**Background**

A rental firm hires out robot packing cells to bakeries and food packers. The cells lift buns, cakes and filled bags of uneven height from belts into trays. The firm needs a vacuum suction cup for the end of the robot's gripper. Hirers run the cells hard, and the cups are stripped, washed and renewed between hires.

**Goals**

- Carry 1.3 kg with a safety factor of two on the pull, at 40 kPa below atmosphere.
- Draw in by at least 25 mm under vacuum and return by itself when vented.
- Settle on surfaces sloping 15 degrees either way, and on domes down to 20 mm radius, without the food shutting off the air.
- Run at 30 picks a minute for two shifts a day.
- Let one technician renew what wears with inch spanners and metric hexagon keys, without breaking the sealed joint at the gripper's port.

**Constraints**

- Port: female 3/8-18 NPT to ASME B1.20.1. The air passage must be at least 8 mm across.
- Room: no more than 48 mm across, and no more than 50 mm from the port's face to the sealing lip.
- Mass: no more than 60 g.
- Food and wash water from -20 to +90 °C; daily washing with chlorinated alkaline foam.
- Materials fit for food contact. A torn-off fragment must be visible in food and found by the line's metal detector.
- Volume: 5,000 a year.
- The maker is a rubber moulder with a small machine shop. It can build one new mould for this job, and one person assembles by hand.

## Design

**What the cup has to hold**

Twice 1.3 kg is 2 × 1.3 × 9.81 = 25.5 N. At 40 kPa that takes 25.5 / 0.040 = 638 mm², a circle of 28.5 mm. The folds have to stay shut under this pull, so I size their narrow circle, the valleys, to it. Valleys of 29.4 mm outside give 679 mm² and about 27.2 N. I rate the cup at 25.7 N.

The other cases are a tilt of 15 degrees, a small dome pushed up into the cup, and the torque of a taper thread being tightened.

**Why four folds**

A flat cup on a spring plunger could also give 25 mm of travel. That leaves 25 mm of the permitted 50 mm for the cup and the plunger's guide together. It also puts a sliding joint above the food, and it doesn't tilt. Folds do all three jobs in one piece of rubber.

The folds stand 7.5 mm apart with walls of about 1.1 mm. Four folds, with the lip and the shoulder, close into nine layers, about 10 mm thick. From a free height of 38 mm that leaves 28 mm of stroke. Three folds would be 30.5 mm high and give 30.5 - 7 × 1.1 = 22.8 mm, too little. Five would be 45.5 mm high, and with a 6 mm collar the cup would reach 51.5 mm, too far.

A slope of 15 degrees across the 42.5 mm lip is 11 mm from side to side, or under 3 mm a fold.

**Thin crests, thick valleys**

The three lower crests are 40 mm across and 1.0 mm thick, so they bend as hinges. The top crest is 41.3 mm across and 1.65 mm thick. Thick crests would stiffen the folds and take away area inside, and the load would pull the folds open sooner.

The valleys have the opposite job. Vacuum pushes an open fold inward and makes it oval. The three upper valleys are therefore thickened inward into rings 2.0 mm thick with a 25.4 mm bore. The lowest valley stays at 0.9 mm so that the lip above the food can wrap round a dome. The lip thins from there to a 0.5 mm edge.

**Rubber and its mould**

The bellows is blue food silicone of 40 Shore A, filled with iron. Silicone covers the temperature range, blue shows up in food, and the iron lets the detector find a fragment.

At 5,000 a year, about 20 a working day, one steel transfer mould is enough. The folds are undercuts along the axis, so two side jaws open first. The hot rubber is then blown off a one-piece core. The 25.4 mm valleys pass core crests of 38 mm, a stretch of 50 percent, and this limits how deep the rings can be. The core alone forms the lip's sealing face, so no parting line crosses it. Trimming and a post-cure of 4 hours at 200 °C follow.

**Holding soft rubber to steel**

Bonding the rubber to the steel would mean throwing the fitting away with every worn bellows. A one-piece fitting with a flange, pushed through the neck, is the simpler alternative. I want the neck to hold twice the design pull, 51 N. I estimate that any flange the neck can be pushed over lets go at 37 to 49 N.

So I clamp the neck between two steel pieces. It ends in a bead 17 mm across and 3 mm high. A ridge under the fitting's collar stands 1.5 mm into a groove that is 1.2 mm deep. A hollow screw, the retainer, closes the neck from below. The 1.8 mm of rubber under the ridge is squeezed to 1.5 mm, or 17 percent, which seals the neck. The bead can't easily pass that throat; I estimate some 75 N to pull it out, to be tested.

The retainer's end seats on the floor of its socket, 5.5 mm up. The steel therefore sets the squeeze, whatever the technician's hand does, and the seat closes the inner thread off from the air.

**The retainer and small buns**

The retainer's head is 20 mm across and passes the 25.4 mm valleys with 2.7 mm to spare all round. Its face is 5.5 mm below the collar. At the full stroke of 27.9 mm, flat food is still 38 - 27.9 - 5.5 = 4.6 mm away.

A 20 mm dome rises 5.5 mm above a circle the size of the lowest valley's bore, so it can touch the head. A plain face would let it cover the air bore. The head therefore has a 90 degree dish, 14 mm across before its edge is rounded, and three slots right across it, 3 mm wide and 1.6 mm deep.

The thread is M12 × 1 and an 8 mm key turns it. At 3 N m it presses on its seat with about 3 / (0.2 × 0.012) = 1,250 N.

**The fitting and its short taper thread**

Fitting and retainer are 316L stainless steel, for the chlorinated foam. Both are turned from bar, milled and passivated; the retainer is also broached. Bar work needs no second mould.

The collar is 25.4 mm across its flats, for a 1 inch spanner, and covers the rubber's 23.5 mm flat top. The spigot is only 9.7 mm long. It starts 1 mm up the standard's taper, within the gauge's allowance of one turn, so it is hand tight at 5.1 mm and has 3.3 turns left. A relief of 14.6 mm lets the port run down to the collar.

The fitting's weakest section is the 1.4 mm between the relief and the corner of the socket. At the 13 N m I allow, shear there is 13,000 / (2π × 6.76² × 1.43) = 32 MPa. The retainer's 1,250 N crosses the same section and adds 1,250 / (2π × 6.76 × 1.43) = 21 MPa. Together that is 53 MPa at most, against about 170 / √3 = 98 MPa at which annealed 316L yields in shear.

**What moves it**

There is no motor, bearing, cable or hose. Vacuum comes through the port and an 8.2 mm bore, and the rubber is its own return spring. I estimate that an unloaded cup closes 25 mm at about 5 kPa.

**Assembly and service**

The fitting is held upside down by its flats and the bellows is laid on it; the ridge centres the neck. The retainer is wetted with water, goes in through the lip on a straight hexagon bit, and is tightened to 3 N m. Each cup is then tried for sealing and recovery on a smooth plate. At the gripper the taper is wrapped with food-grade PTFE tape. To renew the rubber, only the retainer is unscrewed; the fitting is held by its flats and stays in the port.

**Check against the brief**

- Payload of 1.3 kg with a factor of two: to be tested. The 27.2 N is only 7 percent above the need.
- Stroke of 25 mm: 27.9 mm by geometry; the stroke and the return are to be tested.
- Slope of 15 degrees: I expect 20; to be tested.
- Domes of 20 mm radius: to be tested, above all the air flow with soft food on the head.
- 30 picks a minute for two shifts: to be tested.
- Renewal with hand tools, port joint untouched: to be tested. The collar is only 6 mm high, so a thick spanner would press on the rubber, and stainless threads can seize after many washes. The service sheet must call for a spanner thinner than the collar and a food-grade anti-seize paste, with the 3 N m checked for that paste.
- Port: met for fit, with the standard's pitch and taper; the seal of the short thread is to be tested.
- Air passage of 8 mm: met, 8.2 mm at its narrowest.
- Width of 48 mm: met, 42.5 mm at rest and an estimated 43 mm under vacuum.
- Reach of 50 mm: met, 44 mm with the collar on the port and 48.6 mm at hand tight.
- Mass of 60 g: met, 52.7 g.
- Temperature of -20 to +90 °C: met, as food silicone serves from about -50 to +200 °C and 316L and PTFE span the need too. Daily washing: to be tested on the iron-filled rubber.
- Food contact and metal detection: to be tested on the cured compound. The blue colour is met.
- Volume, one mould and hand assembly: met; 20 cups in an 8-hour day leave 24 minutes for each, and moulding or assembling one takes a few.

Some weak spots stay open. Open folds stay round only to an estimated 13.1 N, against 12.75 N for the full payload, so heavy items should be lifted with the folds pressed shut. The firm hasn't yet agreed to that; if it can't, the upper rings must be made stiffer. In a port tapped one turn deep, only 2.3 turns are left for the spanner. The key's hexagon leaves 0.7 mm of steel under the retainer's thread, and its corners need brushing out. There is no valve, so if the vacuum fails the load drops. The gripper needs a check valve and a vacuum switch that stops the robot; neither is in the model, and the firm has still to be asked for them. A bag let go in mid-swing can hit someone, so before the cup is released for hire, each cell must have an interlocked guard round the cup's whole path that stops a thrown bag. This need is missed so far: the guard's height, distance and strength have to be worked out from each cell's layout, the robot's top speed and stopping time, and the 1.3 kg load. The model doesn't have this guard.

design.py (build123d, millimetres) builds the pieces and their assembly, and ends with product, the parts list, where each made piece names the folder of its shop programs. Its other words: bodies: what moves as one, the first standing still; joins: how the copies of a body hold; joints: a tree, each at 0 in the pose drawn; holds_by: the pair that keeps a setting, or hand, or load; order: each copy with the way it comes from, and how far; show: about six seconds of the product at work; stands: false if it is held, hung or bolted down; mounted: what a wall, door or bench holds; flexes: a piece that bends as the hinge; part_of: the larger machine; carries: the load of its use; yearly: how many are made in a year; spec: the ratings, loads, sizes and flows of such a product; turn: leaves its place by turning; tools: tool points with their payload.

FILE: design.py
"""Multi-bellows food-grade vacuum cup, 42.5 mm, on a 3/8 inch NPT stainless fitting."""

import math

from build123d import *


# Bellows: blue, metal-detectable food silicone, 40 Shore A. Heights are from the lip's plane.
LIP_D = 42.5
LIP_EDGE_R = 0.25
RUBBER_H = 38
FOLDS = 4
FOLD_PITCH = 7.5
FIRST_CREST_Z = 8.5
CREST_D = 40
CREST_R = 1.5
TOP_CREST_D = 41.3
TOP_CREST_Z = 31.2
VALLEY_D = 29.4
VALLEY_R = 0.5
TOP_FLAT_D = 23.5  # under the collar
TOP_EDGE_R = 2

# The upper valleys are thickened inward into rings, which keep the open folds round while they lift the payload.
# The crests are thin hinges, so that the vacuum holds the folds shut under the holding force
VALLEY_BORE_D = (27.6, 25.4, 25.4, 25.4)  # from the lip up: the first stays thin to wrap round food
VALLEY_INNER_R = 1.4
CREST_BORE_D = 38  # the narrowest valleys stretch by half as they leave the mould's core
CREST_INNER_R = 0.5
VAULT_D = 25  # the hollow round the neck, in which the closed folds land under the collar
VAULT_H = 1.6  # from that hollow to the top of the rubber
VAULT_R = 1

# The neck ends in a bead, which the retainer shuts in behind the collar's ridge; even wet it holds some 75 N
NECK_H = 3
NECK_PLAY = 0.2  # on the diameter: the retainer goes through without stretching it
NECK_FACE_D = 19  # the ring that the retainer's head bears on
NECK_SQUEEZE = 0.3  # the ridge presses a sixth into the rubber under it, which seals the neck
NECK_R = 0.5  # on the neck's edges

# Fitting: 316L. Heights are from the collar's underside.
KEY = 25.4  # across the flats, for a 1 inch spanner
COLLAR_D = 27
COLLAR_H = 6
COLLAR_TOP_D = 23.7
COLLAR_TOP_ANGLE = 30
COLLAR_SEAT_ANGLE = 15  # the underside rises from the rubber's flat top to the rim
SPIGOT_L = 9.7
BORE_D = 8.2
BORE_CHAMFER = 0.2
ROOT_R = 0.5  # in inside corners and on edges that press on rubber, so that no dirt stays and nothing cuts
RIDGE_BORE_D = 17  # the ridge under the collar centres the neck and hooks its bead
RIDGE_TIP_D = 19
RIDGE_FOOT_D = 22
RIDGE_H = 1.5
SOCKET_DEPTH = 5.5  # the retainer's end seats on this floor, which sets the squeeze and shuts its thread off from the air
SOCKET_RELIEF_D = 12.3
SOCKET_RELIEF_W = 1.6
SOCKET_CHAMFER = 0.3

# Retainer: a hollow 316L screw, put in through the lip and tightened to 3 N m; it comes out for washing
SCREW_D = 12  # M12 x 1
SCREW_PITCH = 1
SCREW_CHAMFER = 0.6
SCREW_RUN_OUT = 2  # plain shank under the head
HEX_KEY = 8  # socket for an ISO 2936 key
HEX_PLAY = 0.1
HEAD_D = 20  # passes the narrowest valleys
HEAD_H = 2.5  # at the full stroke it is 4.6 mm clear of flat food, and clear of buns down to a radius of 25
HEAD_R = 0.8
DISH_D = 14  # a 90 degree dish, in which smaller round food lands
DISH_R = 2
SLOTS = 3  # right across the head: they keep the air way open when food covers the dish
SLOT_W = 3
SLOT_DEPTH = 1.6

# Mounting thread: 3/8-18 NPT male, right hand, with the sizes of ASME B1.20.1; it seals on its flanks
NPT_D = 17.145
NPT_FULL_L = 7.54  # from the standard's small end to where the crests reach the pipe's diameter
# The spigot starts this far up the standard's taper, within the one turn that the ring gauge allows: it is hand tight
# at 5.1 mm, which leaves 3.3 turns for the spanner, and 2.3 in a port that is tapped a turn deep
NPT_SHORT = 1
NPT_PITCH = 25.4 / 18
NPT_TAPER = 1 / 16  # on the diameter
NPT_ANGLE = 60
NPT_FLAT = 0.06  # at crest and root
NPT_CHAMFER = 1.2
RELIEF_D = 14.6  # the thread runs out in a groove below its root, so that a port screws on right down to the collar
RELIEF_W = 1  # at the groove's root

# Ratings
STROKE = 27.9
TILT = 20  # degrees each way, an estimate
VACUUM_BAR = 0.4
HOLDING_N = 25.7
PAYLOAD_KG = 1.3  # half the holding force
GRAMS = 52.7

FITTING_TOP = COLLAR_H + SPIGOT_L
FITTING_BOTTOM = -RIDGE_H
HEAD_FACE = -NECK_H - HEAD_H
SCREW_END = SCREW_RUN_OUT - NECK_H
SOCKET_END = SOCKET_DEPTH - SOCKET_RELIEF_W
DISH_DEPTH = (DISH_D - BORE_D) / 2
NECK_BORE_D = SCREW_D + NECK_PLAY
COLLAR_SEAT_D = TOP_FLAT_D
SEAT_SLOPE = math.tan(math.radians(COLLAR_SEAT_ANGLE))
SEAT_CHAMFER_H = (COLLAR_D - COLLAR_SEAT_D) / 2 * SEAT_SLOPE
TOP_CHAMFER_H = (COLLAR_D - COLLAR_TOP_D) / 2 * math.tan(math.radians(COLLAR_TOP_ANGLE))
FLANK_SLOPE = math.tan(math.radians(NPT_ANGLE / 2))
THREAD_DEPTH = (NPT_PITCH / 2 - NPT_FLAT) / FLANK_SLOPE
THREAD_START = FITTING_TOP - NPT_CHAMFER
THREAD_END = COLLAR_H + RELIEF_W
RELIEF_TOP = THREAD_END + (NPT_D - RELIEF_D) / 2 * FLANK_SLOPE
VALLEY_Z = [FIRST_CREST_Z + (i - 0.5) * FOLD_PITCH for i in range(FOLDS)]


def crest_r(z):
    """Radius of the thread's crests at a height of the fitting."""
    return (NPT_D + (FITTING_TOP + NPT_SHORT - NPT_FULL_L - z) * NPT_TAPER) / 2


def flank(a, b):
    """Ends of the straight that is tangent to two bends. A bend is (centre r, centre z, radius), negative if hollow."""
    (ra, za, radius_a), (rb, zb, radius_b) = a, b
    way = math.atan2(zb - za, rb - ra) - math.asin((radius_b - radius_a) / math.hypot(rb - ra, zb - za))
    return [(r + radius * math.sin(way), z - radius * math.cos(way)) for r, z, radius in (a, b)]


def corners(sketch, *points):
    """The corners of a section that lie at these (r, z)."""
    return [v for v in sketch.vertices() if any(math.dist((v.X, v.Y), point) < 1e-6 for point in points)]


def bellows_bends():
    """The wall's bends, from the lip up the outside, round the neck and down the inside."""
    lip = (LIP_D / 2 - LIP_EDGE_R, LIP_EDGE_R, LIP_EDGE_R)
    crests = [(CREST_D, FIRST_CREST_Z + i * FOLD_PITCH) for i in range(FOLDS - 1)] + [(TOP_CREST_D, TOP_CREST_Z)]
    outside, inside = [], []
    for valley_z, bore_d, (crest_d, crest_z) in zip(VALLEY_Z, VALLEY_BORE_D, crests):
        outside += [(VALLEY_D / 2 + VALLEY_R, valley_z, -VALLEY_R), (crest_d / 2 - CREST_R, crest_z, CREST_R)]
        inside += [(bore_d / 2 + VALLEY_INNER_R, valley_z, VALLEY_INNER_R), (CREST_BORE_D / 2 - CREST_INNER_R, crest_z, -CREST_INNER_R)]
    top_z, bottom_z = RUBBER_H - NECK_R, RUBBER_H - NECK_H + NECK_R
    groove_z = RUBBER_H - RIDGE_H + NECK_SQUEEZE + NECK_R
    flank_blend = NECK_R * math.tan(math.atan2(RIDGE_H, (RIDGE_FOOT_D - RIDGE_TIP_D) / 2) / 2)
    groove_for_ridge = [
        (RIDGE_FOOT_D / 2 + flank_blend, top_z, NECK_R),
        (RIDGE_TIP_D / 2 + NECK_SQUEEZE - flank_blend, groove_z, -NECK_R),
        (RIDGE_BORE_D / 2 + NECK_R, groove_z, -NECK_R),
    ]
    bead = [
        (RIDGE_BORE_D / 2 - NECK_R, top_z, NECK_R),
        (NECK_BORE_D / 2 + NECK_R, top_z, NECK_R),
        (NECK_BORE_D / 2 + NECK_R, bottom_z, NECK_R),
        (NECK_FACE_D / 2, bottom_z, NECK_R),
    ]
    shoulder = (TOP_FLAT_D / 2, RUBBER_H - TOP_EDGE_R, TOP_EDGE_R)
    vault = (VAULT_D / 2, RUBBER_H - VAULT_H - VAULT_R, -VAULT_R)
    return [lip, *outside, shoulder, *groove_for_ridge, *bead, vault, *reversed(inside)]


def make_bellows():
    """Flared lip, four folds and a conical shoulder, with the beaded neck hidden inside it."""
    bends = bellows_bends()
    flanks = [flank(a, b) for a, b in zip(bends, bends[1:] + bends[:1])]
    with BuildPart() as bellows:
        with BuildSketch(Plane.XZ):
            with BuildLine():
                for (start, end), (next_start, _) in zip(flanks, flanks[1:] + flanks[:1]):
                    straight = Line(start, end)
                    TangentArc(end, next_start, tangent=straight % 1)
            make_face()
        revolve(axis=Axis.Z)
    return bellows.part


def make_fitting():
    """Taper spigot and spanner collar, with a ridge for the neck and a threaded socket for the retainer underneath."""
    ridge = [(RIDGE_BORE_D / 2, 0), (RIDGE_BORE_D / 2, FITTING_BOTTOM), (RIDGE_TIP_D / 2, FITTING_BOTTOM), (RIDGE_FOOT_D / 2, 0)]
    relief = [(RELIEF_D / 2, COLLAR_H), (RELIEF_D / 2, THREAD_END)]
    socket_mouth = (SCREW_D / 2, 0)
    bore_ends = [(BORE_D / 2, FITTING_TOP), (BORE_D / 2, SOCKET_DEPTH)]
    with BuildPart() as fitting:
        # Socket, ridge, collar, relief and taper spigot round the air bore
        with BuildSketch(Plane.XZ) as turned:
            Polygon(
                (SOCKET_RELIEF_D / 2, SOCKET_DEPTH),
                (SOCKET_RELIEF_D / 2, SOCKET_END),
                (SCREW_D / 2, SOCKET_END),
                socket_mouth,
                *ridge,
                (COLLAR_SEAT_D / 2, 0),
                (COLLAR_D / 2, SEAT_CHAMFER_H),
                (COLLAR_D / 2, COLLAR_H - TOP_CHAMFER_H),
                (COLLAR_TOP_D / 2, COLLAR_H),
                *relief,
                (crest_r(RELIEF_TOP), RELIEF_TOP),
                (crest_r(THREAD_START), THREAD_START),
                (crest_r(THREAD_START) - NPT_CHAMFER, FITTING_TOP),
                *bore_ends,
                align=None,
            )
            fillet(corners(turned, *ridge, *relief), ROOT_R)
            chamfer(corners(turned, socket_mouth), SOCKET_CHAMFER)
            chamfer(corners(turned, *bore_ends), BORE_CHAMFER)
        revolve(axis=Axis.Z)

        # Six spanner flats, which leave the collar's corners round
        with BuildSketch(Plane.XY.offset(FITTING_BOTTOM)):
            RegularPolygon(KEY / 2, 6, major_radius=False)
        extrude(amount=FITTING_TOP - FITTING_BOTTOM, mode=Mode.INTERSECT)

        # Taper thread, turn by turn from the relief out past the end
        half_mouth = (NPT_PITCH - NPT_FLAT / 3) / 2  # the groove's section reaches just past the crests
        for turn in range(math.ceil((FITTING_TOP - THREAD_END) / NPT_PITCH)):
            z = THREAD_END + turn * NPT_PITCH
            root = crest_r(z) - THREAD_DEPTH
            mouth = root + (half_mouth - NPT_FLAT / 2) / FLANK_SLOPE
            with BuildLine() as path:
                Helix(NPT_PITCH, NPT_PITCH, root, center=(0, 0, z), cone_angle=-math.degrees(math.atan(NPT_TAPER / 2)))
            with BuildSketch(Plane.XZ):
                Polygon((root, z - NPT_FLAT / 2), (mouth, z - half_mouth), (mouth, z + half_mouth), (root, z + NPT_FLAT / 2), align=None)
            sweep(path=path.wire(), is_frenet=True, mode=Mode.SUBTRACT)
    return fitting.part


def make_retainer():
    """Hollow screw with a hexagon socket, and a flat head that is dished and slotted. Heights are the fitting's."""
    dish_edge = (DISH_D / 2, HEAD_FACE)
    rim = [(HEAD_D / 2, HEAD_FACE), (HEAD_D / 2, -NECK_H)]
    root, tip, bore_end = (SCREW_D / 2, -NECK_H), (SCREW_D / 2, SOCKET_DEPTH), (BORE_D / 2, SOCKET_DEPTH)
    with BuildPart() as retainer:
        # Head and shank round the air bore
        with BuildSketch(Plane.XZ) as turned:
            Polygon((BORE_D / 2, HEAD_FACE + DISH_DEPTH), dish_edge, *rim, root, tip, bore_end, align=None)
            fillet(corners(turned, dish_edge), DISH_R)
            fillet(corners(turned, *rim), HEAD_R)
            fillet(corners(turned, root), ROOT_R)
            chamfer(corners(turned, tip), SCREW_CHAMFER)
            chamfer(corners(turned, bore_end), BORE_CHAMFER)
        revolve(axis=Axis.Z)

        # Hexagon socket, right through
        with BuildSketch(Plane.XY.offset(HEAD_FACE)):
            RegularPolygon((HEX_KEY + HEX_PLAY) / 2, 6, major_radius=False)
        extrude(amount=SOCKET_DEPTH - HEAD_FACE, mode=Mode.SUBTRACT)

        # Air slots across the head, with round corners that wash clean
        for slot in range(SLOTS):
            with BuildSketch(Plane.YZ.rotated((0, 0, slot * 180 / SLOTS))):
                with Locations((0, HEAD_FACE)):
                    RectangleRounded(SLOT_W, 2 * SLOT_DEPTH, ROOT_R)
            extrude(amount=HEAD_D, both=True, mode=Mode.SUBTRACT)
    return retainer.part


if __name__ == "__main__":
    assembly = Compound(children=[
        Location((0, 0, 0)) * make_bellows(),  # Bellows-1
        Location((0, 0, RUBBER_H), (0, 0, 150)) * make_fitting(),  # Fitting-1
        Location((0, 0, RUBBER_H)) * make_retainer(),  # Retainer-1
    ])

product = {
    "name": "Multi-bellows vacuum cup 42.5 mm, 3/8 NPT",
    "yearly": 5000,
    "part_of": "robot's vacuum gripper",
    "pieces": {
        "Bellows": {"folder": "bellows", "material": "silicone", "finish": "#2389e6 rubber"},
        # The steel is 316L, and the male thread listed is the taper NPT helix, by its largest full diameter
        "Fitting": {
            "folder": "fitting", "material": "stainless steel 316", "finish": "stainless steel",
            "threads": [
                {"male": True, "d": NPT_D, "pitch": NPT_PITCH, "from": [0, 0, FITTING_TOP], "to": [0, 0, THREAD_END]},
                {"male": False, "d": SCREW_D, "pitch": SCREW_PITCH, "from": [0, 0, 0], "to": [0, 0, SOCKET_END]},
            ],
        },
        "Retainer": {
            "folder": "retainer", "material": "stainless steel 316", "finish": "stainless steel",
            "threads": [{"male": True, "d": SCREW_D, "pitch": SCREW_PITCH, "from": [0, 0, SOCKET_DEPTH], "to": [0, 0, SCREW_END]}],
        },
    },
    # The robot holds the fitting, and the neck moves with it; the motion is given as seen from the food, on which the lip lies still
    "bodies": {"lip": ["Bellows-1"], "fitting": ["Fitting-1", "Retainer-1"]},
    # The retainer's screw clamps the neck against the collar: no glue, and no other join
    "joins": [],
    # Nothing is driven: vacuum closes the folds, and the rubber is its own return spring.
    # The stroke ends where the flanks lie on each other, a stop within one piece
    # All four folds share stroke and tilt, the tilt goes about any level axis, and the lip also shifts sideways
    "joints": [{
        "name": "folds", "type": "turn-slide", "on": "lip", "moves": "fitting", "flexes": "Bellows-1", "holds_by": "load",
        "at": [0, 0, VALLEY_Z[1]], "axis": [0, 0, -1], "about": [0, 1, 0],
        "range": {"slide": [0, STROKE], "turn": [-TILT, TILT]},
    }],
    # The fitting is held upside down by its flats, the neck is laid on its ridge, and the wetted retainer goes in through the lip on a straight hexagon bit
    "order": [
        {"put": ["Fitting-1"]},
        {"put": ["Bellows-1"], "from": [0, 0, -1], "travel": 10},
        {"put": ["Retainer-1"], "from": [0, 0, -1], "travel": 50},
    ],
    "show": [
        {"move": {"folds.slide": 3, "folds.turn": 14}, "seconds": 1.2},  # leans to a slope
        {"move": {"folds.turn": -14}, "seconds": 1.2},  # and the other way
        {"move": {"folds.slide": 14, "folds.turn": 0}, "seconds": 1.2},
        {"move": {"folds.slide": 14}, "seconds": 1},  # holds
        {"move": {"folds.slide": 0}, "seconds": 1.4},  # vented, it springs back
    ],
    "tools": [{"on": "Bellows-1", "at": [0, 0, 0], "payload_kg": PAYLOAD_KG}],
    "carries": [{"on": ["Bellows-1"], "newtons": HOLDING_N}],
    "stands": False,
    "mounted": ["Fitting-1"],
    "spec": {
        "size": [LIP_D, LIP_D, RUBBER_H + FITTING_TOP],
        "grams": GRAMS,
        "mates": [["Fitting-1", "3/8 NPT"]],
        "flows": [{"of": "air", "bar": -VACUUM_BAR, "in": [0, 0, 1], "out": [0, 0, RUBBER_H + FITTING_TOP - 1], "bore": 8}],
    },
}
